Teams that guard airfields, prisons and public events need to hear the radio links of small drones before they see them. They carry their receiver on foot and set up wherever the view is good, on open ground or on a short mast. They need a portable, passive discone antenna: one wide-band antenna with no power supply and nothing to tune.

One person opens and packs it by hand, often in gloves or rain. It must stay shut while it is carried. On the ground it stands by itself. On a mast it may stay out for weeks, and there a hex key and a connector spanner may be used. It will be picked up by the edge of its disc, and must not be bent by that. A damaged element should be replaceable.

| Need | Target or limit |
|---|---|
| Yearly volume | 200 |
| Band | 85 MHz to 6 GHz, 50 ohm |
| Match at 433 MHz, 915 MHz, 2.4 GHz and 5.8 GHz | VSWR no more than 2.5 |
| Open, on the ground | No more than 1.1 m wide, 0.9 m high |
| Bag, inside | 200 mm diameter, 1,050 mm long, with a 350 mm pocket for loose items |
| Mass | No more than 1.2 kg |
| Wind, standing free on firm, dry ground | 8 m/s |
| Wind, on a mast | 25 m/s |
| Lifted by the edge of the disc | 10 N, no lasting bend |
| Mast | 20 mm precision steel tube, EN 10305, entering from below |
| Output | SMA jack, for an RG316 feeder with a right-angle plug |
| Weather | Rain and sun |

## Design

**What the band and the bag fix**

The lowest frequency sets the length of the cone. A quarter wave at 85 MHz is 300/(4 × 85) = 0.88 m, so I make the cone's side 881 mm from hinge to tip. The height limit then asks for a half angle above about 20°, and the width limit for less than about 37°. I take 33°, which gives a wide stance: 999.5 mm across and 811 mm high. The disc is 600 mm across.

A skinned cone has about 0.37 m² of side area. At 25 m/s (383 Pa) and a drag coefficient of 0.7 it catches about 100 N. A rod of 8 mm catches 383 × 0.0070 × 1.2 = 3.2 N, and I calculate with 3.3 N, or 20 N for six. So both disc and cone are rods. Eight of each would be a closer cone, but two more legs and arms add about 180 g to an antenna of nearly 1 kg and use up nearly all of the mass limit. Six it is.

The rods must conduct, so they are drawn 6061-T6 tube, 8 mm outside with a 1 mm wall. In the 25 m/s wind a leg bends about 26 mm at its tip. The tube's worst plain section is at the end of the spigot inside it: 3.3 N × 398 mm / 32 mm³ = 41 MPa. The edge of the first rivet hole sees about three times 26 MPa, or 78 MPa. A 6 mm tube would bend twice as far.

**Legs that open together**

Six loose legs would be slow to fit, so they stay on and fold. Umbrella struts would need six more links and twelve more pins. Instead a runner slides on a central column, and its acetal rim lifts all six legs at once. Hanging, each leg has 0.13 N m of its own weight, which is 5.9 N at the rim, 22 mm from the pin. Six legs press the runner down with 19 N before friction, an easy push by hand.

Fully open, the legs lie in round cradles in the crown, so standing on the ground loads the crown and not the runner. The runner travels 151 mm down to the foot, and the legs close to 4.3° from the axis. A lip under the rim then comes over a hook on each leg. A 3 N snag at a tip, with the leg's own weight, puts 16 N on the hook.

One thumb latch catches the runner at both ends. The cradles are close to the pins and magnify errors: 0.1 mm at their inner end, 5.8 mm from the pin, moves the runner's stop by up to 0.1 × 21.8/5.8/0.545 = 0.7 mm. The upper notch therefore leaves 2.2 mm over and under the latch's tooth. The price is that a hanging cone settles by that much and narrows by 3°. On a mast the runner is pushed home and clamped with one M4 screw.

**Hinges that carry wind and signal**

Wind across a leg puts 3.3 × 440 = 1,450 N mm on its hinge. The stainless root eye has a 6 mm tongue in a 6.1 mm slot, on a 4 mm pin with a PTFE-lined bush. If the bush took the whole moment over its 3.7 mm of straight bore, its edge would see about 160 MPa against some 250 MPa allowed at rest; the cheeks relieve it once they touch the slot. That play costs an estimated 7 mm each way at the tip.

A lined bush is a poor contact. So a phosphor bronze finger presses with 5 N on each eye's ball, at any leg angle. The pins lie half in the crown and half in a retainer held by six screws. With the runner down, the retainer can be lowered to change a leg.

**Arms that come off**

At 600 mm across, the disc must come apart for the bag. Hinged arms would need six more sliding contacts, on the live side; screwed arms need none. A bare M5 stud fails, though: 10 N at the arm's collar is about 2,690 N mm at the hub's edge, and on the thread's 4 mm core that is some 420 MPa. So each stainless plug has a 7.96 mm shank in a reamed 8 mm socket, which takes the bending, and the stud only pulls a cone onto the socket's floor for contact. The root of the plug's spigot then sees 126 MPa and the tube 78 MPa. An O-ring keeps the contact dry and brakes the thread.

**The feed, and water**

The disc is live and the cone is earth. The cone cap rises to a 5 mm tip, 2 mm below the disc hub. An insulating ASA sleeve joins their rims, bonded and pinned, so the feed gap holds no plastic and is out of the rain. Its wall sees under 1 MPa when the antenna is lifted by an arm.

A bought RG405 line, with a launcher at the tip, runs down inside the column to a sealed SMA jack. It crosses no moving joint, and its bow takes up tolerance in its length. In the foot, above the mast, a bay 26 mm high is open on three sides, so that a spanner reaches the plug. The feeder is tied to the mast socket to keep its pull off the connector. Water in the column drains through a 3 mm hole in the back of the foot's post, and each leg drains just above its rubber tip.

**Column and foot**

With the legs' wind acting 370 mm below the crown, the column's top sees about 7 N m; I use 10 N m throughout. The 17.9 × 14 mm column has about 260 mm³ left at its upper notch, or 38 MPa before the notch's corners raise it. The foot's 9 × 19 mm post has about 250 mm³, or 40 MPa.

**Making 200 a year**

This volume doesn't repay moulds or castings. Hubs, crown, plugs, eyes, runner, sleeve and foot are turned from bar or rod, then drilled or milled where needed. Finger, hook and latch are laser-cut and bent. Bores and shoulders that must run true are cut in one chucking where possible. Aluminium is anodised with the contact faces masked.

**Order of assembly**

The runner is built first. The column is bonded into the crown. The six legs hang by their pins in the retainer, which goes up to the crown in one move; then come the earth fingers. The runner goes onto the column, and the head follows with its line hanging down inside. The foot is then bonded on over the jack; the hub cover, the arms and the feeder's plug come last. The hub cover stays on in use, but opens a well from which a seized arm stud can be reached.

**Check against the brief**

- Yearly volume, 200: met; every made piece comes from stock without moulds.
- Band: the length is met at 85 MHz; the match at both ends is to be tested.
- VSWR: to be tested. I estimate 2.2 at worst in the named bands. The pattern will break into lobes in the upper ones, so the gain toward the horizon must be measured there too.
- Open size: met, 999.5 mm wide and 811 mm high, against 1,100 and 900 mm.
- Bag: met. Folded, it is about 175 mm across, 178 mm with the hooks' play, and 950 mm long, for a bag of 200 × 1,050 mm. Each loose arm is 294 mm, for a 350 mm pocket.
- Stays shut when carried: to be tested. The hook's strip sees up to about 200 MPa at its first rivet, a thin margin on annealed 304, which yields at about 210 MPa; the strip must be ordered in a harder temper.
- Mass: met. The budget is 885 g, but the pieces add up to nearer 995 g, against a limit of 1,200 g; the budget must be corrected.
- Wind, free: met. Drag is about 3 N; the tips slide at 9.8 N × 0.7 = 6.9 N. The drag tips it with about 1.5 N m, against 9.8 N × 0.43 m = 4.2 N m of weight.
- Wind, mast: to be tested. Tubes, hinges, column and foot have ample strength on paper for a single gust; fatigue over weeks, at the column's notch and the rivet holes, is still to be worked out. The runner clamp's grip is unproven, and needs a sum against the push of the windward legs.
- Lift by the disc's edge: to be tested. Tube and plug are well below yield, but the hub's socket roof is only 1.3 mm thick. Its stress has to be calculated before release, and the hub made thicker if it is too high.
- Mast and output: met, with a 20.1 mm socket 35 mm deep, and an SMA jack with room for the right-angle plug.
- By hand on the ground: met with bare hands. Runner and latch need no tool, and each arm takes about eight turns. With gloves it is to be tested: the folded legs leave a gap of only 21 mm for the thumb. If that is too tight, the latch's tab must reach out past the legs.
- Replaceable elements: met. Arms unscrew; a leg needs the retainer lowered.
- Weather: to be tested, for leaks into the feed gap, corrosion where stainless steel meets bare aluminium, and sun on the plastics.

design.py (build123d, millimetres) builds the pieces and their assembly, and ends with product, the parts list, where each made piece names the folder of its shop programs. Its other words: bodies: what moves as one, the first standing still; joins: how the copies of a body hold; joints: a tree, each at 0 in the pose drawn; after: joints that move first; holds_by: the pair that keeps a setting, or hand, or load; lifted: off the floor for this move; flexible: thin and springy; stops: copies that meet at the end of a range; followers: pushed along until they touch; springs: their two ends; order: each copy with the way it comes from, and how far; show: about six seconds of the product at work; set: formed after fitting; comes_out: pulls right out; in_place: wound, tied or threaded where it sits; yearly: how many are made in a year; spec: the ratings, loads, sizes and flows of such a product; aside: pushed off its place meanwhile. Part 1 of 2:

FILE: design.py
"""Six-arm radial frame: a portable, passive discone antenna for drone detection.

Six level arms (the disc) sit on an insulating sleeve above six sloping legs (the cone).
A runner on the central column spreads the legs at the top of its way and hooks them shut at the bottom.
A thumb latch catches it at both ends; on a mast it is pushed home and its slit clamp is tightened. The arms unscrew by hand for packing.
It stands on rubber tips in winds to 8 m/s; in more, its foot is clamped on a mast.
"""
import math

from build123d import *


# Layout
ways = 6
way_step = 360 // ways
arm_ways = [way_step // 2 + way_step * k for k in range(ways)]
lobe_ways = [way_step * k for k in range(ways)]  # midway between the arms
hub_d = 50
disc_r = 300  # to the end of a collar
cone_angle = 33  # of a leg from the axis
leg_len = 881  # hinge pin to the end of the tip
pivot_r = 16
edge = 0.3  # broken edges
lead_in = 0.5
fit = 0.1  # play of pilots and slides, on the diameter

# Metric screws: pitch, tap drill, clearance hole, head diameter, head height, key
metric = {
    2.5: (0.45, 2.05, 2.7, 4.5, 2.5, 2),
    3: (0.5, 2.5, 3.4, 5.5, 3, 2.5),
    4: (0.7, 3.3, 4.5, 7, 4, 3),
    5: (0.8, 4.2, 5.5, 8.5, 5, 4),
}
pitch, tap_drill, clearance, head_d, head_h, key_af = ({m: row[k] for m, row in metric.items()} for k in range(6))
drill_angle, jig_drill_angle = 140, 118
chip_room = 2.5  # pitches of drilled hole under a blind thread
ream_stock, ream_spare = 0.2, 0.5  # of a blind reamed hole: on the diameter, and in depth
press = 0.03  # oversize of a bought press-in barrel

# Tubes and their end caps
tube_d = 8
tube_bore = 6
glue_gap = 0.1  # a side
tube_spigot_d, tube_socket_len = 6, 24
tube_socket_d = tube_spigot_d + 2 * glue_gap  # drilled, since a drawn bore strays by 0.2
cap_d, cap_len = 10, 13
cap_floor = 1.5
cap_bore = tube_d + 2 * glue_gap
tip_bore = 7.8  # of a rubber tip, before it is pushed on
thin_edge = 0.2  # on thin walls
knurl_d, knurl_len, knurl_lead = tube_socket_d + 0.05, 8, 1  # a spigot's raised teeth bite into the tube's bare socket, sealed in the glue
weep_d, weep_land = 3, 0.2  # drains a leg on its underside, so far above the rubber tip

# Disc hub: a closed, reamed socket for each arm, whose thread runs out into a well under the cover
socket_wall, socket_depth = 1.3, 11
socket_drill = tube_d - ream_stock  # its point leaves the cone on which a plug seats
well_d, well_depth = 12, 8
cover_d, cover_chamfer = 46, 0.5
cover_h, cover_pilot_h = 2, 2.5
cover_screw, cover_screw_r = 4, 18
cover_screw_len, cover_thread = 8, 7.5
cover_cord, cover_gland_d, cover_gland_depth = 1.5, 16.4, 1.15  # the O-ring round the well

# Arm plug, with lengths from the tube's end: its shank takes the bending, its stud only draws it onto the cone
plug_r, plug_len, plug_play = 26, 16, 0.04
plug_shank, plug_nose_d = 11, 7
plug_d = tube_d - plug_play
plug_hollow_d, plug_hollow_depth = 3.5, 14
stud, stud_len, stud_relief_w = 5, 7, 1.2  # the relief is half round
stud_relief_d = stud - stud_relief_w
arm_ring_bore, arm_cord = 6, 1  # an O-ring keeps the seat dry and the arm from working loose
arm_gland_d, arm_gland_w, arm_gland_at = 6.4, 1.4, 4.5
arm_len = disc_r - cap_floor - plug_r

# Cone cap: the tip of the cone
cone_h, cone_skirt_h, cone_top_d = 37, 9.5, 5
cone_bore, cone_bore_depth = 40, 10.5
cone_room_d, cone_room_depth, cone_well_d = 32, 13.5, 18  # over the finger screws, and round the launcher
side_screw, side_screw_len, side_screw_z, side_thread = 3, 10, 6, 6.5
side_flat_r = 24.6
button_d, button_h, button_key, button_socket = 5.7, 1.65, 2, 1

# Insulator: a sleeve on the rims of cone cap and disc hub, which leaves air in the feed gap and keeps rain out
feed_gap = 2
insulator_bore, insulator_lap = 46, 6
insulator_spigot_d = insulator_bore - 2 * glue_gap
insulator_len = cone_h - cone_skirt_h + feed_gap + insulator_lap
dowel_d, dowel_len, dowel_sunk = 2, 6, 0.2  # three across each bonded lap
dowel_hole, dowel_depth = dowel_d + fit, dowel_len + dowel_sunk - (hub_d - insulator_spigot_d) / 2
dowel_ways = arm_ways[0::2]

# Feed lead: 50 ohm semi-rigid line from the cone's tip to the jack
launcher_w, launcher_len, launcher_t, launcher_body_d, launcher_body_len = 5.7, 16, 1.65, 4, 6
launcher_screw, launcher_screw_len, launcher_screw_r, launcher_thread = 2.5, 6, 6.1, 5.5
launcher_screw_ways = (90, 270)
ptfe_d, ptfe_len, ptfe_hole = 4.05, 15, 4.1
probe_d, probe_len = 1.27, 20
coax_d, coax_bend, coax_bend_angle, coax_straight = 2.2, 8.5, 45, 30  # its bow takes up the tolerance of its length
coax_lap = 5  # in the jack's tail
contact_d, contact_len, contact_flange_d, contact_flange_h, contact_depth = 2.5, 6, 3, 0.5, 5  # the probe's socket in the disc hub
launcher_depth = cone_h - ptfe_len

# Crown and pin retainer, with z from the hinge pins
crown_skirt, crown_shoulder, crown_top = -5.5, 8, 17
crown_spigot_d = cone_bore - fit
column_seat_z = 15
pin_d, pin_len, pin_seat_len = 4, 12, 11.2
slot_w, slot_in, slot_out, slot_roof, slot_corner = 6.1, 10.6, 22.5, 5.5, 1.6
cradle_depth, cradle_from, cradle_to = 0.5, 5.5, 12  # the round beds of the open legs, along a leg from its pin
set_screw, set_screw_len, set_screw_z = 3, 10, 10
key_way = 180  # keyway, guide screws, the latch's tooth and the set screw that clocks the column
set_screw_ways = (lobe_ways[1], key_way)
retainer_d, retainer_t = 40, 5
retainer_screw, retainer_screw_len, retainer_screw_r, retainer_thread = 2.5, 10, 12.7, 6

# Root eye, with lengths from the hinge pin
eye_ball_d = 10
tongue_w, tongue_len, tongue_blend = 6, 14, 1
eye_shoulder, eye_end = 20, 42
bush_d, bush_len = 5.5, 4  # ISO 3547, pressed in to the middle of the tongue, so that only the cheeks meet the slot
bush_play, bush_lead_angle, bush_inner_chamfer, bush_joint = 0.03, 20, 0.15, 0.14
cross_pin_d, cross_pin_at = 1.5, 35
cross_pin_hole = cross_pin_d + fit
leg_tube_len = leg_len - cap_floor - eye_shoulder
weep_at = leg_len - cap_len - weep_land - weep_d / 2

# Earth finger: a leaf on the crown that wipes the ball of a root eye
finger_t, finger_w, finger_bend, finger_corner = 0.6, 5, 1.5, 1
finger_angle, finger_free = 75, 4  # bent further than it sits, so that it presses with 5 N
finger_heel, finger_over = 3, 1.3  # behind its screw, and past the ball's touch
finger_screw, finger_screw_len, finger_screw_r, finger_thread = 2.5, 6, 12, 6.5
finger_slot_w, finger_slot_in = 5.8, 14.5

# Leg hook, and the spreader's lip that comes down over it
hook_t, hook_w, hook_bend, hook_corner = 1.2, 6, 1.5, 1
hook_angle, hook_len, hook_foot = 25, 7.5, 17
rivet_at = (5, 12.5)  # behind the bend
rivet_d, rivet_hole, rivet_head_d, rivet_head_h, rivet_rim, rivet_bulb_d, rivet_tail, rivet_bore = 2.4, 2.5, 5, 1, 0.35, 3.5, 2.4, 1.55
rivet_grip = hook_t + tube_d / 2 - math.sqrt(tube_bore ** 2 - rivet_d ** 2) / 2
lip_h, lip_r, lip_play = 5, 24, 0.3

# Column
column_hole = 18
column_d = column_hole - fit
column_bore, column_len = 14, 240
loose_hole = column_hole + 2 * fit
keyway_w, keyway_depth = 2.6, 1
notch_w, notch_corner = 4.8, 1.2  # through the keyway's floor, for the latch's tooth
notch_plays = (2.2, 0.6)  # over and under the tooth, open and folded: it drops in wherever cradles or foot stop the runner
flare_w, flare_angle = 4.4, 20  # the keyway widens into each notch, and leads the pressed tooth back in
clock_flat_len, clock_flat_depth = 5, 0.5

# Slit clamp of runner and foot
collar_d = 25
block_w, block_r, block_corner = 19, 20, 1.5
block_blend = 3.5
block_h, slit_w, cross_slit_w = 11, 1.2, 1.5
clamp_screw, clamp_screw_len, clamp_screw_x = 4, 14, 14.5
clamp_well_d, clamp_well_depth = 7.5, 4.2

# Runner: collar and spreader
collar_h, spreader_bore, collar_spigot_h = 30, 22, 15
collar_spigot_d = spreader_bore - fit
guide_screw, guide_len, guide_z, guide_play = 4, 4, 21, 0.15
dog_d, dog_len = 2.5, 1  # a guide screw's point, ISO 4028
spreader_h, spreader_round, spreader_rim_z = 10, 3, 4
clip_t, clip_groove_d, clip_groove_w = 1.2, 21, 1.3  # circlip DIN 471
clip_width, clip_lug_h, clip_lug_w, clip_hole, clip_gap = 2.8, 4.2, 4, 2, 3.6

# Latch: a gate round the collar's spigot, with its thumb tab on one side and its tooth on the other
tab_w, tab_r = 10, 26
latch_t, latch_bend, latch_corner, latch_d, latch_travel = 2, 2, 1.5, 29, 1.4
tooth_w, tooth_root_w, tooth_catch = 2.4, 5, 1  # it catches so far under the keyway's floor
latch_play = 0.2  # across the ring, the tooth and the tab
tab_floor_r = 20.5  # of the tab's recess in the spreader
spring_wire, spring_d, spring_coils, spring_free = 0.5, 4, 8, 15  # 5.5 N, and 8 N pressed in
spring_hole, spring_depth, spring_z = 4.2, 8, 4.5
spring_r = tab_floor_r - spring_depth
spring_len = tab_r - latch_t - spring_r
tab_bend_r = tab_r - latch_t - latch_bend
tab_len = spreader_h - latch_bend
clip_z = collar_h + spreader_h + latch_t + fit

# Foot: the socket for a mast of 20 mm precision tube (EN 10305), under a bay for the feeder's plug that is open on three sides
mast_bore, bay_d = 20.1, 18
mast_depth, bay_h, foot_floor, foot_socket = 35, 30, 2.5, 18
bay_lip, bay_corner = 2, 3  # stays of the ring: the mast's stop below, a drip edge above
post_x, post_z, post_lap, post_blend = 11, 22, 8, 8.5  # the post over the block that bridges the bay
sump_d, sump_r, sump_depth, drain_d = 4, 6.9, 1.3, 3  # the column drains through the back of the post, away from the plug
tie_w, tie_t, tie_head_len, tie_head_w, tie_head_h = 3.6, 1.2, 6.4, 6.2, 4.6  # straps the feeder to the mast socket
tie_seat_d, tie_seat_w = collar_d - 2 * tie_t, 7
floor_top = mast_depth + bay_h + foot_floor
post_top, foot_h = floor_top + post_lap, floor_top + foot_socket

# SMA connectors (IEC 61169-15: thread 1/4-36 UNS, hole 6.5 with a flat at 6.0)
sma_d, sma_pitch, sma_af = 6.35, 25.4 / 36, 8
sma_hole, sma_hole_flat, sma_flat = 6.5, 6, 5.9
jack_len, jack_hex_h, jack_tail_d, jack_tail_len, nut_h = 11, 2, 3.5, 9, 1.8
elbow_nut_h, elbow_grip, elbow_drop, elbow_len = 7.5, 4.5, 11.5, 14.5
elbow_body_d, elbow_arm_d, elbow_arm_len, elbow_reach = 6, 5, 9, 20
ferrule_d, ferrule_bore = 4, 3  # takes the receiver's RG316 feeder


def sin(angle):
    return math.sin(math.radians(angle))


def cos(angle):
    return math.cos(math.radians(angle))


def tan(angle):
    return math.tan(math.radians(angle))


def polar(r, way):
    return r * cos(way), r * sin(way)


def stop_r(z):
    """Radius of the crown's stop cone, into which the cradles of the open legs are sunk."""
    return pivot_r + (tube_d / 2 - cradle_depth - z * sin(cone_angle)) / cos(cone_angle)


def leg_angle(rim_z):
    """A leg's angle from the axis when the centre of the spreader's round lies at rim_z."""
    return math.degrees(math.atan2(rim_out, -rim_z) + math.asin(rim_off / math.hypot(rim_out, rim_z)))


def drill_depth(m, thread):
    return thread + chip_room * pitch[m]


def drill_tip(d, angle=drill_angle):
    return d / 2 / tan(angle / 2)


# The spreader's round: how far its centre lies outside the pins, off a leg's axis, and under the pins
rim_out = hub_d / 2 - spreader_round - pivot_r
rim_off = spreader_round + tube_d / 2
rim_open = -(rim_off + rim_out * cos(cone_angle)) / sin(cone_angle)

# The spreader's conical land, on which the open legs lie: (radius, height) where it leaves the round, and its radius on top
land_start = (hub_d / 2 - spreader_round * (1 - cos(cone_angle)), spreader_rim_z + spreader_round * sin(cone_angle))
land_top_r = land_start[0] - (spreader_h - land_start[1]) * tan(cone_angle)
lip_root_r = lip_r - lip_h * tan(hook_angle)

# Where an earth finger touches the ball; then its foot, from the screw to the bend, and its leaf
touch_r, touch_z = pivot_r + eye_ball_d / 2 * sin(finger_angle), eye_ball_d / 2 * cos(finger_angle)
finger_foot = touch_r - (crown_top - touch_z) / tan(finger_angle) - finger_bend * tan(finger_angle / 2) - finger_screw_r
finger_len = (crown_top - touch_z) / sin(finger_angle) - finger_bend * tan(finger_angle / 2) + finger_over

# The hub's sockets, and where an arm plug's cone meets its stud and its nose
socket_z = insulator_lap + socket_wall + tube_d / 2
hub_h = socket_z + tube_d / 2 + socket_wall
stud_root, plug_nose = (hub_d / 2 - socket_depth - plug_r - drill_tip(socket_drill - d, jig_drill_angle) for d in (stud, plug_nose_d))

# Heights above the floor
pivot_z = leg_len * cos(cone_angle) + (cap_d / 2 - lead_in) * sin(cone_angle)
cone_z = pivot_z + crown_shoulder
launcher_z = cone_z + launcher_depth
insulator_z = cone_z + cone_skirt_h
hub_z = cone_z + cone_h + feed_gap
arm_z = hub_z + socket_z
cover_z = hub_z + hub_h
retainer_z = pivot_z - retainer_t
spreader_z = pivot_z + rim_open - spreader_rim_z
latch_z = spreader_z + spreader_h
collar_z = spreader_z - collar_h
column_z = pivot_z + column_seat_z - column_len
foot_z = column_z + foot_socket - foot_h

runner_travel = collar_z - foot_z - foot_h
fold_angle = leg_angle(rim_open - runner_travel)
leg_swing = cone_angle - fold_angle
notch_zs = [latch_z + latch_t / 2 - column_z - drop for drop in (0, runner_travel)]  # on the column: open and folded
notch_hs = [latch_t + 2 * play for play in notch_plays]
flare_len = (flare_w - keyway_w) / 2 / tan(flare_angle)
flares = [(z + sense * (h / 2 - notch_corner), sense) for z, h, sense in zip(notch_zs, notch_hs, (-1, 1))]  # wide end, and the way it narrows
clock_flat_z = column_len - column_seat_z + set_screw_z
coax_len = launcher_z - column_z - jack_tail_len + coax_lap

# With the runner down: the lip's edge from a hinge pin, then along and off the folded leg; the hook's tongue lies just inside it
lip_out = math.sqrt(lip_r ** 2 - (hook_w / 2) ** 2) - pivot_r
lip_drop = pivot_z - spreader_z + lip_h + runner_travel
lip_along = lip_drop * cos(fold_angle) + lip_out * sin(fold_angle)
lip_off = lip_drop * sin(fold_angle) - lip_out * cos(fold_angle)
hook_at = round(lip_along + (lip_off + lip_play - tube_d / 2) / tan(hook_angle) + (hook_bend + hook_t) * tan(hook_angle / 2), 1)


def barrel(d, z0, z1, mode=Mode.ADD):
    """A plain diameter along z."""
    with Locations((0, 0, (z0 + z1) / 2)):
        Cylinder(d / 2, abs(z1 - z0), mode=mode)


def bore(d, z0, z1):
    barrel(d, z0, z1, Mode.SUBTRACT)


def blind_hole(d, depth, angle=drill_angle):
    """Drilled toward -z from each current location, ending in the drill's point."""
    bore(d, 0, -depth)
    with Locations((0, 0, -depth - drill_tip(d, angle) / 2)):
        Cone(0, d / 2, drill_tip(d, angle), mode=Mode.SUBTRACT)


def mouth(d, size=edge):
    """The lead-in chamfer of a hole at each current location."""
    Cone(0, d / 2 + size, d / 2 + size, align=(Align.CENTER, Align.CENTER, Align.MAX), mode=Mode.SUBTRACT)


def tapped_hole(m, thread):
    blind_hole(tap_drill[m], drill_depth(m, thread))
    bore(m, 0, -thread)
    mouth(m)


def reamed_hole(d, length):
    """Blind, for a pressed barrel of that length."""
    blind_hole(d - ream_stock, length + 2 * ream_spare)
    bore(d, 0, -length - ream_spare)


def rims(builder, *places):
    """The circular edges round the z axis at the given (diameter, height) pairs."""
    circles = builder.edges().filter_by(GeomType.CIRCLE)
    return [e for e in circles for d, z in places if abs(2 * e.radius - d) < 1e-3 and (e.arc_center - Vector(0, 0, z)).length < 1e-3]


def from_above(r, at_ways, z):
    return [Pos(*polar(r, way), z) for way in at_ways]


def from_below(r, at_ways, z):
    return [place * Rot(180, 0, 0) for place in from_above(r, at_ways, z)]


def radial(r, at_ways, z):
    """Places whose z points away from the axis."""
    return [Rot(0, 0, way) * Pos(r, 0, z) * Rot(0, 90, 0) for way in at_ways]


def along_legs(z):
    """Places at the hinge pins whose z points down an open leg, and whose x points inward."""
    return [Rot(0, 0, way) * Pos(pivot_r, 0, z) * Rot(0, 180 - cone_angle, 0) for way in arm_ways]


def hexagon(af, z):
    with BuildSketch(Plane.XY.offset(z), mode=Mode.PRIVATE) as outline:
        RegularPolygon(af / 2, 6, major_radius=False)
    return outline.sketch


def socketed_tube(builder, length):
    """A length of tube with the socket for a bonded spigot at z = 0."""
    barrel(tube_d, 0, length)
    bore(tube_bore, 0, length)
    with Locations(*from_below(0, [0], 0)):
        blind_hole(tube_socket_d, tube_socket_len)
    chamfer(rims(builder, (tube_d, 0), (tube_socket_d, 0), (tube_d, length), (tube_bore, length)), thin_edge)


def knurled_spigot(builder, shoulder, end):
    """Is pressed and bonded into a tube's socket."""
    barrel(knurl_d, shoulder, shoulder + knurl_len)
    with Locations((0, 0, shoulder + knurl_len + knurl_lead / 2)):
        Cone(knurl_d / 2, tube_spigot_d / 2, knurl_lead)
    barrel(tube_spigot_d, shoulder, end)
    chamfer(rims(builder, (tube_spigot_d, end)), lead_in)


def round_seat(d, length):
    """What a ball mill leaves along x, between two centres on z = 0."""
    with BuildPart(mode=Mode.PRIVATE) as seat:
        with BuildSketch():
            SlotCenterToCenter(length, d)
            split(bisect_by=Plane.XZ)
        revolve(axis=Axis.X)
    return seat.part


def pin_seats(z):
    """The half-round beds of the six hinge pins."""
    with Locations((0, 0, z)), PolarLocations(pivot_r, ways, arm_ways[0]):
        add(round_seat(pin_d, pin_seat_len), rotation=(0, 0, 90), mode=Mode.SUBTRACT)


def leg_slots(z, width, r_in, r_out):
    """A radial slot at each leg."""
    with BuildSketch(Plane.XY.offset(z), mode=Mode.PRIVATE) as slots:
        with PolarLocations((r_in + r_out) / 2, ways, arm_ways[0]):
            RectangleRounded(r_out - r_in, width, slot_corner)
    return slots.sketch


def dowel_holes(z):
    with Locations(*radial(insulator_spigot_d / 2, dowel_ways, z)):
        blind_hole(dowel_hole, dowel_depth, jig_drill_angle)


def clamp_outline(blend=block_blend, z=0):
    with BuildSketch(Plane.XY.offset(z), mode=Mode.PRIVATE) as outline:
        Circle(collar_d / 2)
        Rectangle(block_r, block_w, align=(Align.MIN, Align.CENTER))
        fillet(outline.vertices().filter_by_position(Axis.X, 0, collar_d / 2), blend)
        fillet(outline.vertices().group_by(Axis.X)[-1], block_corner)
    return outline.sketch


def slit_clamp():
    """Slits the block into two ears, frees them from the ring above, and holes them for the screw."""
    Box(block_r, slit_w, block_h, align=(Align.MIN, Align.CENTER, Align.MIN), mode=Mode.SUBTRACT)
    with Locations((0, 0, block_h)):
        Box(block_r, collar_d, cross_slit_w, align=(Align.MIN, Align.CENTER, Align.MIN), mode=Mode.SUBTRACT)
    with Locations(Pos(clamp_screw_x, -block_w / 2, block_h / 2) * Rot(90, 0, 0)):
        CounterBoreHole(clearance[clamp_screw] / 2, clamp_well_d / 2, clamp_well_depth, block_w / 2)
        bore(clamp_screw, 0, -block_w)


def guide_hole(z):
    with Locations(*radial(collar_d / 2, [key_way], z)):
        bore(guide_screw, 0, -collar_d / 2)
        mouth(guide_screw)


def flange(width, t, radius, angle, length, corner):
    """A bend that starts at x = 0 in a sheet on z = 0, and the leg after it; a positive angle bends up."""
    centre_z, sense = (t + radius, -1) if angle > 0 else (-radius, 1)
    with BuildPart(mode=Mode.PRIVATE) as bent:
        with BuildSketch(Plane.YZ):
            Rectangle(width, t, align=(Align.CENTER, Align.MIN))
        revolve(axis=Axis((0, 0, centre_z), (0, sense, 0)), revolution_arc=abs(angle))
        with BuildSketch(Plane(Pos(0, 0, centre_z) * Rot(0, -angle, 0) * Pos(0, 0, -centre_z))) as leg:
            Rectangle(length, width, align=(Align.MIN, Align.CENTER))
            fillet(leg.vertices().group_by(Axis.X)[-1], corner)
        extrude(amount=t)
    return bent.part


def strip_plan(width, x0, x1, corner, hole_d, hole_xs):
    """A strip with its end at x0 rounded, and holes on its middle line."""
    with BuildSketch(mode=Mode.PRIVATE) as plan:
        with Locations((x0, 0)):
            Rectangle(x1 - x0, width, align=(Align.MIN, Align.CENTER))
        fillet(plan.vertices().group_by(Axis.X)[0], corner)
        with Locations(*[(x, 0) for x in hole_xs]):
            Circle(hole_d / 2, mode=Mode.SUBTRACT)
    return plan.sketch


def finger_plan(to_x):
    return strip_plan(finger_w, -finger_heel, to_x, finger_corner, clearance[finger_screw], [0])


def hook_plan(to_x):
    return strip_plan(hook_w, -hook_foot, to_x, hook_corner, rivet_hole, [-at for at in rivet_at])


def latch_plan(to_x):
    """The ends of its opening meet the collar's spigot, and are the stops of its travel."""
    with BuildSketch(mode=Mode.PRIVATE) as plan:
        with Locations((latch_travel / 2, 0)):
            Circle(latch_d / 2)
        Rectangle(to_x, tab_w, align=(Align.MIN, Align.CENTER))
        fillet(plan.vertices().filter_by_position(Axis.X, 0, latch_d / 2), latch_corner)
        with Locations((latch_travel / 2, 0)):
            SlotOverall(collar_spigot_d + latch_travel, collar_spigot_d + latch_play, mode=Mode.SUBTRACT)
        with Locations((-column_d / 2, 0)):
            Rectangle((spreader_bore - column_d) / 2 + latch_t / 2, tooth_root_w, align=(Align.MAX, Align.CENTER))
            Rectangle(keyway_depth + tooth_catch, tooth_w, align=(Align.MIN, Align.CENTER))
    return plan.sketch


# Made pieces


def make_hub_cover():
    """Shuts the hub's well, and stays on when the arms come off."""
    with BuildPart() as cover:
        barrel(cover_d, 0, cover_h)
        barrel(well_d - fit, -cover_pilot_h, 0)
        chamfer(rims(cover, (cover_d, cover_h), (well_d - fit, -cover_pilot_h)), cover_chamfer)
        chamfer(rims(cover, (cover_d, 0)), edge)
        with Locations(*from_above(cover_screw_r, lobe_ways, cover_h)):
            Hole(clearance[cover_screw] / 2)
    return cover.part


def make_disc_hub():
    """Its plain underside is the middle of the disc; socket, cone and thread of an arm are cut in one line."""
    with BuildPart() as hub:
        barrel(insulator_spigot_d, 0, insulator_lap)
        barrel(hub_d, insulator_lap, hub_h)
        bore(well_d, hub_h - well_depth, hub_h)
        bore(cover_gland_d, hub_h - cover_gland_depth, hub_h)
        chamfer(rims(hub, (insulator_spigot_d, 0)), lead_in)
        chamfer(rims(hub, (hub_d, insulator_lap), (hub_d, hub_h)), edge)
        chamfer(rims(hub, (cover_gland_d, hub_h), (well_d, hub_h - cover_gland_depth)), thin_edge)
        with Locations(*radial(hub_d / 2, arm_ways, socket_z)):
            blind_hole(socket_drill, socket_depth, jig_drill_angle)
            bore(tube_d, 0, ream_spare - socket_depth)
            mouth(tube_d, lead_in)
            bore(stud, 0, (well_d - hub_d) / 2 - stud / 4)
        with Locations(*from_above(cover_screw_r, lobe_ways, hub_h)):
            tapped_hole(cover_screw, cover_thread)
        with Locations(*from_below(0, [0], 0)):
            reamed_hole(contact_d, contact_len)
        dowel_holes(insulator_lap / 2)
    return hub.part


def make_arm_tube():
    with BuildPart() as tube:
        socketed_tube(tube, arm_len)
    return tube.part


def make_arm_plug():
    """The tube ends at z = 0. Its shank is in the socket before the stud takes hold, and its cone makes the contact."""
    thread_end, tip = stud_root - stud_relief_w, stud_root - stud_len
    with BuildPart() as plug:
        with BuildSketch(Plane.XZ):
            with BuildLine():
                Polyline((stud / 2, stud_root), (plug_nose_d / 2, plug_nose), (plug_d / 2, -plug_shank), (plug_d / 2, 0), (0, 0), (0, tip),
                         (stud / 2, tip), (stud / 2, thread_end))
                ThreePointArc((stud / 2, thread_end), (stud_relief_d / 2, stud_root - stud_relief_w / 2), (stud / 2, stud_root))
            make_face()
            with Locations((arm_gland_d / 2, -arm_gland_at)):
                Rectangle(arm_cord, arm_gland_w, align=(Align.MIN, Align.CENTER), mode=Mode.SUBTRACT)
        revolve(axis=Axis.Z)
        chamfer(rims(plug, (stud, tip)), lead_in)
        knurled_spigot(plug, 0, plug_len)
        with Locations((0, 0, plug_len)):
            blind_hole(plug_hollow_d, plug_hollow_depth)
    return plug.part


def make_end_cap():
    """The collar of an arm."""
    with BuildPart() as cap:
        barrel(cap_d, 0, cap_len)
        bore(cap_bore, 0, cap_len - cap_floor)
        chamfer(rims(cap, (cap_d, cap_len)), lead_in)
        chamfer(rims(cap, (cap_d, 0), (cap_bore, 0)), edge)
    return cap.part


def make_insulator():
    with BuildPart() as insulator:
        barrel(hub_d, 0, insulator_len)
        bore(insulator_bore, 0, insulator_len)
        chamfer(insulator.edges().filter_by(GeomType.CIRCLE), edge)
        for z in (insulator_lap / 2, insulator_len - insulator_lap / 2):
            with Locations(*radial(hub_d / 2, dowel_ways, z)):
                bore(dowel_hole, 0, -dowel_len)
    return insulator.part


def make_cone_cap():
    """Carries the cone up to a point, where the feed lead's probe comes out."""
    with BuildPart() as cap:
        with BuildSketch(Plane.XZ):
            Polygon((0, 0), (hub_d / 2, 0), (hub_d / 2, cone_skirt_h), (insulator_spigot_d / 2, cone_skirt_h),
                    (insulator_spigot_d / 2, cone_skirt_h + insulator_lap), (cone_top_d / 2, cone_h), (0, cone_h), align=None)
        revolve(axis=Axis.Z)
        bore(cone_bore, 0, cone_bore_depth)
        bore(cone_room_d, 0, cone_room_depth)
        bore(cone_well_d, 0, launcher_depth)
        bore(ptfe_hole, 0, cone_h)
        chamfer(rims(cap, (cone_bore, 0)), lead_in)
        chamfer(rims(cap, (hub_d, 0), (hub_d, cone_skirt_h), (ptfe_hole, launcher_depth)), edge)
        with Locations(*from_below(launcher_screw_r, launcher_screw_ways, launcher_depth)):
            tapped_hole(launcher_screw, launcher_thread)
        with PolarLocations(side_flat_r, ways):
            Box(hub_d / 2, hub_d / 2, cone_skirt_h, align=(Align.MIN, Align.CENTER, Align.MIN), mode=Mode.SUBTRACT)
        with Locations(*radial(hub_d / 2, lobe_ways, side_screw_z)):
            bore(clearance[side_screw], 0, -side_screw_len)
        dowel_holes(cone_skirt_h + insulator_lap / 2)
    return cap.part


def make_crown():
    """Carries the six hinges with their stops and earth fingers, and the column."""
    with BuildPart() as crown:
        barrel(hub_d, crown_skirt, crown_shoulder)
        barrel(crown_spigot_d, crown_shoulder, crown_top)
        bore(column_bore, column_seat_z, crown_top)
        bore(column_hole, 0, column_seat_z)
        with BuildSketch(Plane.XZ):
            Polygon((0, crown_skirt), (stop_r(crown_skirt), crown_skirt), (stop_r(0), 0), (0, 0), align=None)
        revolve(axis=Axis.Z, mode=Mode.SUBTRACT)
        chamfer(rims(crown, (crown_spigot_d, crown_top), (column_hole, 0), (column_bore, crown_top)), lead_in)
        chamfer(rims(crown, (hub_d, crown_skirt), (hub_d, crown_shoulder)), edge)
        extrude(leg_slots(slot_roof, slot_w, slot_in, slot_out), amount=crown_skirt - slot_roof, mode=Mode.SUBTRACT)
        extrude(leg_slots(slot_roof, finger_slot_w, finger_slot_in, slot_out), amount=crown_top - slot_roof, mode=Mode.SUBTRACT)
        pin_seats(0)
        with Locations(*along_legs(0)), Locations((0, 0, (cradle_from + cradle_to) / 2)):
            add(round_seat(tube_d, cradle_to - cradle_from), rotation=(0, 90, 0), mode=Mode.SUBTRACT)
        with Locations(*from_below(retainer_screw_r, lobe_ways, 0)):
            tapped_hole(retainer_screw, retainer_thread)
        with Locations(*from_above(finger_screw_r, arm_ways, crown_top)):
            tapped_hole(finger_screw, finger_thread)
        with Locations(*radial(crown_spigot_d / 2, lobe_ways, crown_shoulder + side_screw_z)):
            tapped_hole(side_screw, side_thread)
        with Locations(*radial(crown_spigot_d / 2, set_screw_ways, set_screw_z)):
            bore(set_screw, 0, (column_bore - crown_spigot_d) / 2)
            blind_hole(clearance[set_screw], edge)
    return crown.part


def make_pin_retainer():
    """The six legs hang in it by their pins, so that they go up into the crown together."""
    with BuildPart() as retainer:
        barrel(retainer_d, 0, retainer_t)
        bore(loose_hole, 0, retainer_t)
        chamfer(retainer.edges().filter_by(GeomType.CIRCLE), edge)
        extrude(leg_slots(0, slot_w, slot_in, hub_d / 2), amount=retainer_t, mode=Mode.SUBTRACT)
        pin_seats(retainer_t)
        with Locations(*from_above(retainer_screw_r, lobe_ways, retainer_t)):
            Hole(clearance[retainer_screw] / 2)
    return retainer.part


def make_root_eye():
    """The hinge pin lies along y through the origin; the leg runs toward +z."""
    with BuildPart() as eye:
        Sphere(eye_ball_d / 2)
        barrel(tube_d, 0, eye_shoulder)
        knurled_spigot(eye, eye_shoulder, eye_end)
        with BuildSketch(Plane.YZ):
            with Locations((0, tongue_len)), GridLocations(tongue_w + tube_d, 0, 2, 1):
                RectangleRounded(tube_d, tongue_len + eye_ball_d, tongue_blend, align=(Align.CENTER, Align.MAX))
        extrude(amount=eye_ball_d, both=True, mode=Mode.SUBTRACT)
        Cylinder(bush_d / 2, eye_ball_d, rotation=(90, 0, 0), mode=Mode.SUBTRACT)
        chamfer(eye.edges().filter_by(GeomType.CIRCLE).filter_by(lambda e: abs(2 * e.radius - bush_d) < 1e-3), edge)
        with Locations((0, 0, cross_pin_at)):
            Cylinder(cross_pin_hole / 2, tube_d, rotation=(90, 0, 0), mode=Mode.SUBTRACT)
    return eye.part


def make_earth_finger():
    """As fitted, with its screw at the origin."""
    with BuildPart() as finger:
        extrude(finger_plan(finger_foot), amount=finger_t)
        with Locations((finger_foot, 0, 0)):
            add(flange(finger_w, finger_t, finger_bend, -finger_angle, finger_len, finger_corner))
    return finger.part


def make_leg_tube():
    with BuildPart() as tube:
        socketed_tube(tube, leg_tube_len)
        with Locations((0, 0, cross_pin_at - eye_shoulder)):
            Cylinder(cross_pin_hole / 2, 2 * tube_d, rotation=(90, 0, 0), mode=Mode.SUBTRACT)
        for at in rivet_at:
            with Locations(*radial(0, [0], hook_at + at - eye_shoulder)):
                bore(rivet_hole, 0, tube_d)
        with Locations(*radial(0, [0], weep_at - eye_shoulder)):
            bore(weep_d, 0, tube_d)
    return tube.part


def make_leg_hook():
    """Its tongue points up the leg, and the spreader's lip draws it in."""
    with BuildPart() as hook:
        extrude(hook_plan(0), amount=hook_t)
        add(flange(hook_w, hook_t, hook_bend, hook_angle, hook_len, hook_corner))
    return hook.part


def make_column():
    with BuildPart() as column:
        barrel(column_d, 0, column_len)
        bore(column_bore, 0, column_len)
        chamfer(rims(column, (column_d, 0), (column_d, column_len)), lead_in)
        chamfer(rims(column, (column_bore, 0), (column_bore, column_len)), edge)
        with BuildSketch(Plane.YZ.offset(-column_d / 2)):
            SlotCenterPoint((0, 0), (0, notch_zs[0] - lead_in), keyway_w)
            for z, sense in flares:
                with Locations((0, z)):
                    Trapezoid(flare_w, flare_len, 90 - flare_angle, rotation=90 - 90 * sense, align=(Align.CENTER, Align.MIN))
        extrude(amount=keyway_depth, mode=Mode.SUBTRACT)
        with BuildSketch(Plane.YZ.offset(-column_d / 2)):
            for z, notch_h in zip(notch_zs, notch_hs):
                with Locations((0, z)):
                    RectangleRounded(notch_w, notch_h, notch_corner)
        extrude(amount=column_d / 2, mode=Mode.SUBTRACT)
        with Locations((-column_d / 2, 0, clock_flat_z)):
            Box(2 * clock_flat_depth, column_d, clock_flat_len, mode=Mode.SUBTRACT)
    return column.part


def make_runner_collar():
    with BuildPart() as collar:
        extrude(clamp_outline(), amount=block_h)
        barrel(collar_d, block_h, collar_h)
        barrel(collar_spigot_d, collar_h, collar_h + collar_spigot_h)
        bore(collar_spigot_d, clip_z, clip_z + clip_groove_w)
        barrel(clip_groove_d, clip_z, clip_z + clip_groove_w)
        bore(column_hole, 0, collar_h + collar_spigot_h)
        chamfer(rims(collar, (collar_spigot_d, collar_h + collar_spigot_h)), lead_in)
        chamfer(rims(collar, (column_hole, 0), (column_hole, collar_h + collar_spigot_h)), edge)
        with Locations((0, 0, collar_h + spreader_h - fit)):
            Box(collar_d, tooth_root_w + latch_play, collar_spigot_h, align=(Align.MAX, Align.CENTER, Align.MIN), mode=Mode.SUBTRACT)
        slit_clamp()
        guide_hole(guide_z)
    return collar.part


def make_spreader():
    """Its round lifts the legs, its land bears them when they are open, and its lip holds their hooks when they are shut."""
    with BuildPart() as spreader:
        with BuildSketch(Plane.XZ):
            with BuildLine():
                Polyline(land_start, (land_top_r, spreader_h), (0, spreader_h), (0, 0), (lip_root_r, 0), (lip_r, -lip_h),
                         (hub_d / 2, -lip_h), (hub_d / 2, spreader_rim_z))
                RadiusArc((hub_d / 2, spreader_rim_z), land_start, -spreader_round)
            make_face()
        revolve(axis=Axis.Z)
        bore(spreader_bore, 0, spreader_h)
        chamfer(rims(spreader, (hub_d, -lip_h), (spreader_bore, 0)), edge)
        with Locations((tab_floor_r, 0, 0)):
            Box(hub_d / 2, tab_w + 2 * latch_play, 2 * spreader_h, align=(Align.MIN, Align.CENTER, Align.CENTER), mode=Mode.SUBTRACT)
        with Locations(*radial(tab_floor_r, [0], spring_z)):
            bore(spring_hole, 0, -spring_depth)
    return spreader.part


def make_latch():
    """Pressing the tab draws the tooth out of the column's notch."""
    with BuildPart() as latch:
        extrude(latch_plan(tab_bend_r), amount=latch_t)
        with Locations((tab_bend_r, 0, 0)):
            add(flange(tab_w, latch_t, latch_bend, -90, tab_len, latch_corner))
    return latch.part


def make_latch_spring():
    with BuildPart() as spring:
        barrel(spring_d, 0, spring_len)
        bore(spring_d - 2 * spring_wire, 0, spring_len)
    return spring.part


def make_foot():
    """Clamps on the mast, carries the column and the SMA jack, and stops the runner. A spanner swings round the plug in front of its post."""
    with BuildPart() as foot:
        extrude(clamp_outline(), amount=block_h)
        barrel(collar_d, block_h, post_z - tie_seat_w)
        barrel(tie_seat_d, post_z - tie_seat_w, post_z)
        extrude(clamp_outline(post_blend, post_z), amount=post_top - post_z)
        barrel(collar_d, post_top, foot_h)
        bore(mast_bore, 0, mast_depth)
        bore(bay_d, 0, mast_depth + bay_h)
        bore(column_hole, floor_top, foot_h)
        chamfer(rims(foot, (mast_bore, 0), (column_hole, foot_h)), lead_in)
        chamfer(rims(foot, (collar_d, foot_h)), edge)
        with BuildSketch(Plane.XZ):
            with Locations((post_x, mast_depth + bay_h / 2)):
                RectangleRounded(post_x + collar_d, bay_h - 2 * bay_lip, bay_corner, align=(Align.MAX, Align.CENTER))
        extrude(amount=collar_d, both=True, mode=Mode.SUBTRACT)
        with BuildSketch(Plane.XY.offset(floor_top)):
            Circle(sma_hole / 2)
            split(bisect_by=Plane.YZ.offset(sma_hole_flat - sma_hole / 2), keep=Keep.BOTTOM)
        extrude(amount=-foot_floor, mode=Mode.SUBTRACT)
        with Locations((sump_r, 0, floor_top)):
            bore(sump_d, 0, -sump_depth)
        with Locations(*radial(block_r, [0], floor_top)):
            blind_hole(drain_d, block_r - sump_r, jig_drill_angle)
        slit_clamp()
        guide_hole(foot_h - foot_socket / 2)
    return foot.part


# Bought parts


def make_cap_screw(m, length):
    with BuildPart() as screw:
        barrel(m, -length, 0)
        barrel(head_d[m], 0, head_h[m])
        chamfer(rims(screw, (m, -length), (head_d[m], head_h[m])), m / 10)
        extrude(hexagon(key_af[m], head_h[m]), amount=-head_h[m] / 2, mode=Mode.SUBTRACT)
    return screw.part


def make_button_screw():
    with BuildPart() as screw:
        with BuildSketch(Plane.XZ):
            with BuildLine():
                Polyline((side_screw / 2, button_h), (0, button_h), (0, 0), (button_d / 2, 0), (button_d / 2, edge))
                RadiusArc((button_d / 2, edge), (side_screw / 2, button_h), -side_screw)
            make_face()
        revolve(axis=Axis.Z)
        barrel(side_screw, -side_screw_len, 0)
        chamfer(rims(screw, (side_screw, -side_screw_len)), edge)
        extrude(hexagon(button_key, button_h), amount=-button_socket, mode=Mode.SUBTRACT)
    return screw.part


def make_set_screw():
    with BuildPart() as screw:
        barrel(set_screw, -set_screw_len, 0)
        chamfer(rims(screw, (set_screw, -set_screw_len)), edge)
        extrude(hexagon(set_screw / 2, 0), amount=-set_screw, mode=Mode.SUBTRACT)
    return screw.part


def make_guide_screw():
    with BuildPart() as screw:
        barrel(guide_screw, dog_len - guide_len, 0)
        chamfer(screw.edges().filter_by(GeomType.CIRCLE), edge)
        barrel(dog_d, -guide_len, dog_len - guide_len)
        extrude(hexagon(guide_screw / 2, 0), amount=-guide_len / 2, mode=Mode.SUBTRACT)
    return screw.part


def make_circlip():
    inner, across_gap = clip_groove_d / 2, (clip_gap + clip_lug_w) / 2
    with BuildPart() as clip:
        with BuildSketch() as flat:
            with Locations((0, 0.2 * clip_width)):
                Circle(inner + 0.8 * clip_width)
            with Locations((-across_gap, -0.6 * inner), (across_gap, -0.6 * inner)):
                Rectangle(clip_lug_w, inner + clip_lug_h, align=(Align.CENTER, Align.MAX))
            Circle(inner + clip_lug_h, mode=Mode.INTERSECT)
            Circle(inner, mode=Mode.SUBTRACT)
            Rectangle(clip_gap, inner + 2 * clip_lug_h, align=(Align.CENTER, Align.MAX), mode=Mode.SUBTRACT)
            fillet(flat.vertices(), 0.15 * clip_width)
            hole_y = -math.sqrt((inner + clip_lug_h - clip_hole) ** 2 - across_gap ** 2)
            with Locations((-across_gap, hole_y), (across_gap, hole_y)):
                Circle(clip_hole / 2, mode=Mode.SUBTRACT)
        extrude(amount=clip_t)
    return clip.part


def make_dowel(d, length):
    with BuildPart() as dowel:
        barrel(d, 0, length)
        chamfer(dowel.edges().filter_by(GeomType.CIRCLE), d / 10)
    return dowel.part


def make_hinge_bush():
    with BuildPart() as bush:
        barrel(bush_d, 0, bush_len)
        chamfer(bush.edges().filter_by(GeomType.CIRCLE), lead_in, lead_in * tan(bush_lead_angle), reference=bush.faces().filter_by(GeomType.CYLINDER)[0])
        bore(pin_d + bush_play, 0, bush_len)
        chamfer(rims(bush, (pin_d + bush_play, 0), (pin_d + bush_play, bush_len)), bush_inner_chamfer)
        Box(bush_joint, bush_d, bush_len, align=(Align.CENTER, Align.MAX, Align.MIN), mode=Mode.SUBTRACT)
    return bush.part


def make_o_ring(inside, cord):
    with BuildPart() as ring:
        Torus((inside + cord) / 2, cord / 2)
    return ring.part


def make_feeder_tie():
    """Closed on its seat, without the receiver's feeder under it."""
    with BuildPart() as tie:
        barrel(tie_seat_d + 2 * tie_t, -tie_w / 2, tie_w / 2)
        bore(tie_seat_d, -tie_w / 2, tie_w / 2)
        with BuildSketch(Plane.YZ.offset(tie_seat_d / 2 + fit)):
            RectangleRounded(tie_head_len, tie_head_w, tie_t)
        extrude(amount=tie_head_h)
        with BuildSketch(Plane.YZ.offset(tie_seat_d / 2 + fit + tie_head_h)):
            Rectangle(2 * tie_t, tie_w + lead_in)
        extrude(amount=-tie_t, mode=Mode.SUBTRACT)
    return tie.part


def make_leg_tip():
    with BuildPart() as tip:
        barrel(cap_d, 0, cap_len)
        bore(tip_bore, 0, cap_len - cap_floor)
        chamfer(rims(tip, (cap_d, cap_len)), lead_in)
        chamfer(rims(tip, (tip_bore, 0)), edge)
    return tip.part


def make_rivet():
    """As set in the tube's wall, with the mandrel's head left in it."""
    bulb_z = -rivet_grip - (rivet_bulb_d - rivet_d) / 2
    with BuildPart() as rivet:
        with BuildSketch(Plane.XZ):
            with BuildLine():
                Polyline((rivet_head_d / 2, rivet_rim), (rivet_head_d / 2, 0), (rivet_d / 2, 0), (rivet_d / 2, -rivet_grip), (rivet_bulb_d / 2, bulb_z),
                         (rivet_d / 2, -rivet_grip - rivet_tail), (0, -rivet_grip - rivet_tail), (0, 0), (rivet_bore / 2, 0), (rivet_bore / 2, rivet_head_h))
                RadiusArc((rivet_bore / 2, rivet_head_h), (rivet_head_d / 2, rivet_rim), rivet_head_d)
            make_face()
        revolve(axis=Axis.Z)
    return rivet.part


def make_feed_contact():
    """Its spring fingers lie inside the barrel"""
    with BuildPart() as contact:
        barrel(contact_d + press, 0, contact_len)
        barrel(contact_flange_d, -contact_flange_h, 0)
        bore(probe_d, -contact_flange_h, contact_depth)
        chamfer(rims(contact, (contact_d + press, contact_len), (probe_d, -contact_flange_h)), edge)
    return contact.part


def make_feed_lead():
    """The launcher's flange bears on z = 0; the line hangs under it, bowed toward +x."""
    bow_len = coax_len - 2 * coax_straight - 4 * coax_bend * sin(coax_bend_angle)
    with BuildPart() as lead:
        with BuildLine(Plane.XZ):
            way = Line((0, 0), (0, -coax_straight))
            for sense, run in ((1, bow_len), (-1, coax_straight)):
                for turn in (sense, -sense):
                    way = JernArc(way @ 1, way % 1, coax_bend, turn * coax_bend_angle)
                way = Line(way @ 1, way @ 1 + (0, -run))
        with BuildSketch():
            Circle(coax_d / 2)
        sweep()
        with BuildSketch():
            SlotOverall(launcher_len, launcher_w, rotation=launcher_screw_ways[0])
            with Locations(*from_above(launcher_screw_r, launcher_screw_ways, 0)):
                Circle(clearance[launcher_screw] / 2, mode=Mode.SUBTRACT)
        extrude(amount=-launcher_t)
        barrel(launcher_body_d, 0, -launcher_body_len)
        barrel(ptfe_d, 0, ptfe_len)
        barrel(probe_d, ptfe_len, probe_len)
        chamfer(rims(lead, (probe_d, probe_len)), edge)
    return lead.part


def make_sma_jack():
    with BuildPart() as jack:
        barrel(sma_d, -jack_len, 0)
        split(bisect_by=Plane.YZ.offset(sma_flat - sma_d / 2), keep=Keep.BOTTOM)
        extrude(hexagon(sma_af, 0), amount=jack_hex_h)
        barrel(jack_tail_d, jack_hex_h, jack_tail_len)
        bore(coax_d + fit, jack_tail_len - coax_lap, jack_tail_len)
    return jack.part


def make_sma_nut():
    with BuildPart() as nut:
        extrude(hexagon(sma_af, 0), amount=-nut_h)
        Hole(sma_d / 2)
    return nut.part


def make_sma_elbow():
    with BuildPart() as elbow:
        extrude(hexagon(sma_af, 0), amount=-elbow_nut_h)
        bore(sma_d, 0, -elbow_grip)
        barrel(elbow_body_d, -elbow_nut_h, -elbow_len)
        chamfer(rims(elbow, (elbow_body_d, -elbow_len)), edge)
        with Locations(*radial(0, [key_way], -elbow_drop)):
            barrel(elbow_arm_d, 0, elbow_arm_len)
            barrel(ferrule_d, elbow_arm_len, elbow_reach)
            bore(ferrule_bore, elbow_arm_len, elbow_reach)
    return elbow.part


# Words of the product's description


def copies(piece, count):
    return [f"{piece}-{k + 1}" for k in range(count)]


def put(what, way=None, travel=30):
    return {"put": what if isinstance(what, list) else [what], **({"from": list(way), "travel": travel} if way else {})}


def made(folder, material, finish):
    return {"folder": folder, "material": material, "finish": finish}


def stainless(name):
    return {"bought": name, "material": "stainless steel A2", "finish": "stainless steel"}


def o_ring(inside, cord):
    return {"bought": f"ORING {inside}x{cord}", "material": "rubber EPDM", "finish": "black rubber"}


def thread(male, d, thread_pitch, z0, z1):
    return {"male": male, "d": d, "pitch": thread_pitch, "from": [0, 0, z0], "to": [0, 0, z1]}


def outward(way):
    return (*polar(1, way), 0)


def hinge_axis(way):
    return outward(way + 90)


def down_leg(way):
    return (*polar(sin(cone_angle), way), -cos(cone_angle))


def under_leg(way):
    return (*polar(-cos(cone_angle), way), -sin(cone_angle))


def clamp_thread():
    return {"male": False, "d": clamp_screw, "pitch": pitch[clamp_screw],
            "from": [clamp_screw_x, slit_w / 2, block_h / 2], "to": [clamp_screw_x, block_w / 2, block_h / 2]}


def rivets_of(n):
    return copies("Hook rivet", ways * len(rivet_at))[(n - 1) * len(rivet_at):n * len(rivet_at)]

# Places: along an arm or a leg z points to its free end
arm_places = radial(0, arm_ways, arm_z)
leg_places = along_legs(pivot_z)
hook_places = [place * Pos(tube_d / 2, 0, hook_at) * Rot(0, 90, 0) for place in leg_places]
finger_places = [Rot(0, 0, way) * Pos(finger_screw_r, 0, pivot_z + crown_top) for way in arm_ways]
dowel_zs = (insulator_z + insulator_lap / 2, hub_z + insulator_lap / 2)
across = Rot(90, 0, 0)
clamp_at, mast_clamp_at = ((clamp_screw_x, clamp_well_depth - block_w / 2, z + block_h / 2) for z in (collar_z, foot_z))
guide_r = column_d / 2 - keyway_depth + guide_play + guide_len
set_screw_tips = (column_d / 2, column_d / 2 - clock_flat_depth)
up, down = (0, 0, 1), (0, 0, -1)
numbered_ways = list(enumerate(arm_ways, 1))
alloy = "aluminium 6061-T6"
light, dark, black = "aluminium", "#6a6a6c anodised aluminium", "#1e1e20 anodised aluminium"
clamp_off = 360 * round(clamp_screw_len / pitch[clamp_screw])  # turned right out of the block

if __name__ == "__main__":
    arm_tube, arm_plug, end_cap = make_arm_tube(), make_arm_plug(), make_end_cap()
    arm_seal = make_o_ring(arm_ring_bore, arm_cord)
    root_eye, leg_tube, leg_tip, hinge_bush = make_root_eye(), make_leg_tube(), make_leg_tip(), make_hinge_bush()
    leg_hook, rivet, finger = make_leg_hook(), make_rivet(), make_earth_finger()
    hinge_pin, cross_pin, hub_dowel = make_dowel(pin_d, pin_len), make_dowel(cross_pin_d, tube_d), make_dowel(dowel_d, dowel_len)
    cover_bolt, clamp_bolt = make_cap_screw(cover_screw, cover_screw_len), make_cap_screw(clamp_screw, clamp_screw_len)
    side_bolt, set_bolt, guide_bolt = make_button_screw(), make_set_screw(), make_guide_screw()
    retainer_bolt = make_cap_screw(retainer_screw, retainer_screw_len)
    finger_bolt = make_cap_screw(finger_screw, finger_screw_len)
    launcher_bolt = make_cap_screw(launcher_screw, launcher_screw_len)
    assembly = Compound(children=[
        Pos(0, 0, pivot_z) * make_crown(),  # Crown-1
        *[place * finger for place in finger_places],  # Earth finger
        *[place * Pos(0, 0, finger_t) * finger_bolt for place in finger_places],  # Finger screw
        Pos(0, 0, retainer_z) * make_pin_retainer(),  # Pin retainer-1
        *[place * retainer_bolt for place in from_below(retainer_screw_r, lobe_ways, retainer_z)],  # Retainer screw
        Pos(0, 0, column_z) * make_column(),  # Column-1
        *[radial(tip + set_screw_len, [way], pivot_z + set_screw_z)[0] * set_bolt for way, tip in zip(set_screw_ways, set_screw_tips)],  # Set screw
        *[place * root_eye for place in leg_places],  # Root eye
        *[place * across * Pos(0, 0, -bush_len / 2) * hinge_bush for place in leg_places],  # Hinge bush
        *[place * across * Pos(0, 0, -pin_len / 2) * hinge_pin for place in leg_places],  # Hinge pin
        *[place * Pos(0, 0, eye_shoulder) * leg_tube for place in leg_places],  # Leg tube
        *[place * Pos(0, 0, cross_pin_at) * across * Pos(0, 0, -tube_d / 2) * cross_pin for place in leg_places],  # Cross pin
        *[place * leg_hook for place in hook_places],  # Leg hook
        *[place * Pos(-at, 0, hook_t) * rivet for place in hook_places for at in rivet_at],  # Hook rivet
        *[place * Pos(0, 0, leg_len - cap_len) * leg_tip for place in leg_places],  # Leg tip
        Pos(0, 0, collar_z) * make_runner_collar(),  # Runner collar-1
        Pos(0, 0, spreader_z) * make_spreader(),  # Spreader-1
        Pos(0, 0, latch_z) * make_latch(),  # Latch-1
        radial(spring_r, [0], spreader_z + spring_z)[0] * make_latch_spring(),  # Latch spring-1
        Pos(0, 0, collar_z + clip_z) * make_circlip(),  # Circlip-1
        *[radial(guide_r, [key_way], z)[0] * guide_bolt for z in (collar_z + guide_z, column_z + foot_socket / 2)],  # Guide screw
        Pos(clamp_at) * across * clamp_bolt,  # Clamp screw-1
        Pos(0, 0, foot_z) * make_foot(),  # Foot-1
        Pos(mast_clamp_at) * across * clamp_bolt,  # Mast screw-1
        Pos(0, 0, foot_z + post_z - tie_seat_w / 2) * make_feeder_tie(),  # Feeder tie-1
        Pos(0, 0, column_z) * make_sma_jack(),  # SMA jack-1
        Pos(0, 0, column_z - foot_floor) * make_sma_nut(),  # SMA nut-1
        Pos(0, 0, column_z - jack_len + elbow_grip) * make_sma_elbow(),  # SMA elbow-1
        Pos(0, 0, cone_z) * make_cone_cap(),  # Cone cap-1
        *[place * side_bolt for place in radial(side_flat_r, lobe_ways, cone_z + side_screw_z)],  # Side screw
        Pos(0, 0, launcher_z) * make_feed_lead(),  # Feed lead-1
        *[place * launcher_bolt for place in from_below(launcher_screw_r, launcher_screw_ways, launcher_z - launcher_t)],  # Launcher screw
        Pos(0, 0, insulator_z) * make_insulator(),  # Insulator-1
        *[place * hub_dowel for z in dowel_zs for place in radial(hub_d / 2 - dowel_sunk - dowel_len, dowel_ways, z)],  # Hub dowel
        Pos(0, 0, hub_z) * make_feed_contact(),  # Feed contact-1
        Pos(0, 0, hub_z) * make_disc_hub(),  # Disc hub-1
        *[place * Pos(0, 0, plug_r) * arm_tube for place in arm_places],  # Arm tube
        *[place * Pos(0, 0, plug_r) * arm_plug for place in arm_places],  # Arm plug
        *[place * Pos(0, 0, plug_r - arm_gland_at) * arm_seal for place in arm_places],  # Arm seal
        *[place * Pos(0, 0, disc_r - cap_len) * end_cap for place in arm_places],  # Arm collar
        Pos(0, 0, cover_z - cover_gland_depth / 2) * make_o_ring(well_d, cover_cord),  # Cover seal-1
        Pos(0, 0, cover_z) * make_hub_cover(),  # Hub cover-1
        *[place * cover_bolt for place in from_above(cover_screw_r, lobe_ways, cover_z + cover_h)],  # Cover screw
    ])

product = {
    "name": ".1 six-arm frame (built as a folding discone antenna)",
    "yearly": 200,
    "pieces": {
        "Hub cover": made("hub_cover", alloy, light),
        "Disc hub": made("disc_hub", alloy, black),
        "Arm tube": made("arm_tube", alloy, light),
        "Arm plug": {**made("arm_plug", "stainless steel 303", "stainless steel"),
                     "threads": [thread(True, stud, pitch[stud], stud_root - stud_len, stud_root - stud_relief_w)]},
        "Arm collar": made("end_cap", alloy, light),
        "Insulator": made("insulator", "ASA", "black plastic"),
        "Cone cap": made("cone_cap", alloy, black),
        "Crown": made("crown", alloy, black),
        "Pin retainer": made("pin_retainer", alloy, black),
        "Root eye": made("root_eye", "stainless steel 303", "nickel"),  # cold-drawn bar, 415 MPa yield
        "Earth finger": {**made("earth_finger", "phosphor bronze", "nickel"), "flexible": True},
        "Leg tube": made("leg_tube", alloy, dark),
        "Leg hook": made("leg_hook", "stainless steel 304", "#6a6a6c stainless steel"),
        "Column": made("column", alloy, light),
        "Runner collar": {**made("runner_collar", alloy, black), "threads": [clamp_thread()]},
        "Spreader": made("spreader", "acetal (POM)", "#d8d8d8 plastic"),  # a UV-stabilised grade
        "Latch": made("latch", "stainless steel 304", "#3a3a3c stainless steel"),
        "Latch spring": made("latch_spring", "stainless steel 304", "stainless steel"),
        "Foot": {**made("foot", alloy, black), "inside": light, "threads": [clamp_thread()]},
        # Cover, clamp and mast screws and the arms' studs are greased, the other screws set with threadlocker; no join says so
        # Cover and side screws are black-oxide stainless, not carbon steel
        "Cover screw": {**stainless(f"ISO4762 M{cover_screw}x{cover_screw_len}"), "finish": "blackened steel"},
        "Side screw": {**stainless(f"ISO7380 M{side_screw}x{side_screw_len}"), "finish": "blackened steel"},
        "Clamp screw": stainless(f"ISO4762 M{clamp_screw}x{clamp_screw_len}"),
        "Mast screw": stainless(f"ISO4762 M{clamp_screw}x{clamp_screw_len}"),
        "Retainer screw": stainless(f"ISO4762 M{retainer_screw}x{retainer_screw_len}"),
        "Finger screw": stainless(f"ISO4762 M{finger_screw}x{finger_screw_len}"),
        "Launcher screw": stainless(f"ISO4762 M{launcher_screw}x{launcher_screw_len}"),
        "Set screw": stainless(f"ISO4026 M{set_screw}x{set_screw_len}"),
        "Guide screw": {**stainless(f"dog-point set screw ISO 4028 M{guide_screw} x {guide_len}"), "grams": 0.25,
                        "threads": [thread(True, guide_screw, pitch[guide_screw], dog_len - guide_len, 0)]},
        "Hinge pin": stainless(f"ISO2338 {pin_d}x{pin_len}"),  # all pins are the h8 grade, a slip fit
        "Cross pin": stainless(f"ISO2338 {cross_pin_d}x{tube_d}"),
        "Hub dowel": stainless(f"ISO2338 {dowel_d}x{dowel_len}"),
        "Hook rivet": {"bought": f"blind rivet {rivet_d} x 5, dome, aluminium, grip 1.5 to 3", "material": "aluminium AlMg3.5", "finish": dark,
                       "grams": 0.15, "set": True},
        "Circlip": {"bought": f"shaft circlip DIN 471 {spreader_bore} x {clip_t}, groove {clip_groove_d} x {clip_groove_w}", "material": "stainless spring steel",
                    "finish": "stainless steel", "grams": 1.5},
        "Hinge bush": {"bought": f"wrapped composite bush {pin_d} x {bush_d} x {bush_len}, bronze-backed", "material": "bronze strip with PTFE lining",
                       "finish": "bronze", "grams": 0.34},
        "Leg tip": {"bought": f"push-on rubber ferrule for {tube_d} mm tube, {cap_d} x {cap_len}", "material": "rubber EPDM", "finish": "black rubber", "grams": 0.6},
        "Arm seal": o_ring(arm_ring_bore, arm_cord),
        "Cover seal": o_ring(well_d, cover_cord),
        "Feeder tie": {"bought": f"releasable cable tie {tie_w} x 140, UV-stabilised nylon", "material": "PA66", "finish": "black plastic", "grams": 0.7,
                       "flexible": True},
        "Feed contact": {"bought": f"press-in spring socket for a {probe_d} pin, barrel {contact_d}", "material": "brass", "finish": "gold", "grams": 0.2},
        "Feed lead": {"bought": "semi-rigid coaxial line RG405, 50 ohm, formed, with a two-hole flange launcher", "material": "copper", "finish": "tin", "grams": 7},
        "SMA jack": {"bought": "SMA bulkhead jack for RG405, 50 ohm, sealed", "material": "brass", "finish": "nickel", "grams": 3,
                     "threads": [thread(True, sma_d, sma_pitch, -jack_len, 0)]},
        "SMA nut": {"bought": "SMA panel nut 1/4-36", "material": "brass", "finish": "nickel", "grams": 0.4,
                    "threads": [thread(False, sma_d, sma_pitch, 0, -nut_h)]},
        "SMA elbow": {"bought": "SMA right-angle crimp plug for RG316, 50 ohm, sealed to IP67", "material": "brass", "finish": "#3a3a3c nickel", "grams": 5,
                      "threads": [thread(False, sma_d, sma_pitch, 0, -elbow_grip)]},
    },
    "bodies": {
        "frame": ["Crown-1"],
        "runner": ["Runner collar-1", "Spreader-1", "Circlip-1", "Guide screw-1", "Latch spring-1"],
        "latch": ["Latch-1"],
        "clamp screw": ["Clamp screw-1"],
        **{f"leg {n}": [*(f"{piece}-{n}" for piece in ("Root eye", "Hinge bush", "Leg tube", "Cross pin", "Leg hook", "Leg tip")), *rivets_of(n)]
           for n, _ in numbered_ways},
    },
    "joins": [
        *[[f"{a}-{n}", f"{b}-{n}", how] for n, _ in numbered_ways for a, b, how in (
            ("Hinge bush", "Root eye", "press"), ("Root eye", "Leg tube", "press"), ("Root eye", "Leg tube", "glue"), ("Cross pin", "Root eye", "glue"),
            ("Leg tip", "Leg tube", "press"), ("Arm plug", "Arm tube", "press"), ("Arm plug", "Arm tube", "glue"), ("Arm collar", "Arm tube", "glue"))],
        *[[dowel, "Insulator-1", "glue"] for dowel in copies("Hub dowel", 2 * len(dowel_ways))],
        ["Insulator-1", "Cone cap-1", "glue"],  # both laps also seal the feed gap
        ["Insulator-1", "Disc hub-1", "glue"],
        ["Column-1", "Crown-1", "glue"],
        ["Column-1", "Foot-1", "glue"],
        ["Feed contact-1", "Disc hub-1", "press"],
        ["Feed lead-1", "SMA jack-1", "solder"],
        ["Circlip-1", "Runner collar-1", "snap"],
        ["Feeder tie-1", "Foot-1", "tie"],
    ],
    "joints": [
        # The slit clamp holds the runner home; with the clamp slack it settles on the latch, and the cone hangs 3 degrees narrower
        {"name": "runner", "type": "slide", "on": "frame", "moves": "runner", "at": [0, 0, collar_z], "axis": down, "range": [0, runner_travel],
         "after": {"clamp": 360, "latch": latch_travel}, "holds_by": ["Runner collar-1", "Column-1"], "lifted": True},
        {"name": "latch", "type": "slide", "on": "runner", "moves": "latch", "at": [0, 0, latch_z], "axis": outward(key_way), "range": [0, latch_travel]},
        {"name": "clamp", "type": "screw", "on": "runner", "moves": "clamp screw", "at": clamp_at, "axis": [0, -1, 0], "pitch": pitch[clamp_screw],
         "range": [0, clamp_off], "comes_out": True},
        *[{"name": f"leg {n}", "type": "hinge", "on": "frame", "moves": f"leg {n}", "at": [*polar(pivot_r, way), pivot_z], "axis": hinge_axis(way),
           "range": [0, leg_swing], "lifted": True} for n, way in numbered_ways],
    ],
    "followers": [{"joint": f"leg {n}", "between": [f"Leg tube-{n}", "Spreader-1"], "toward": 1} for n, _ in numbered_ways],
    "stops": [
        {"joint": "runner", "at": 0, "between": ["Spreader-1", "Leg tube-1"]},
        {"joint": "runner", "at": runner_travel, "between": ["Runner collar-1", "Foot-1"]},
        *[{"joint": "latch", "at": at, "between": ["Latch-1", "Runner collar-1"]} for at in (0, latch_travel)],
        *[{"joint": f"leg {n}", "at": 0, "between": [f"Root eye-{n}", "Crown-1"]} for n, _ in numbered_ways],
    ],
    "springs": [{"copy": "Latch spring-1", "from": ["runner", [spring_r, 0, spreader_z + spring_z]],
                 "to": ["latch", [spring_r + spring_len, 0, spreader_z + spring_z]]}],
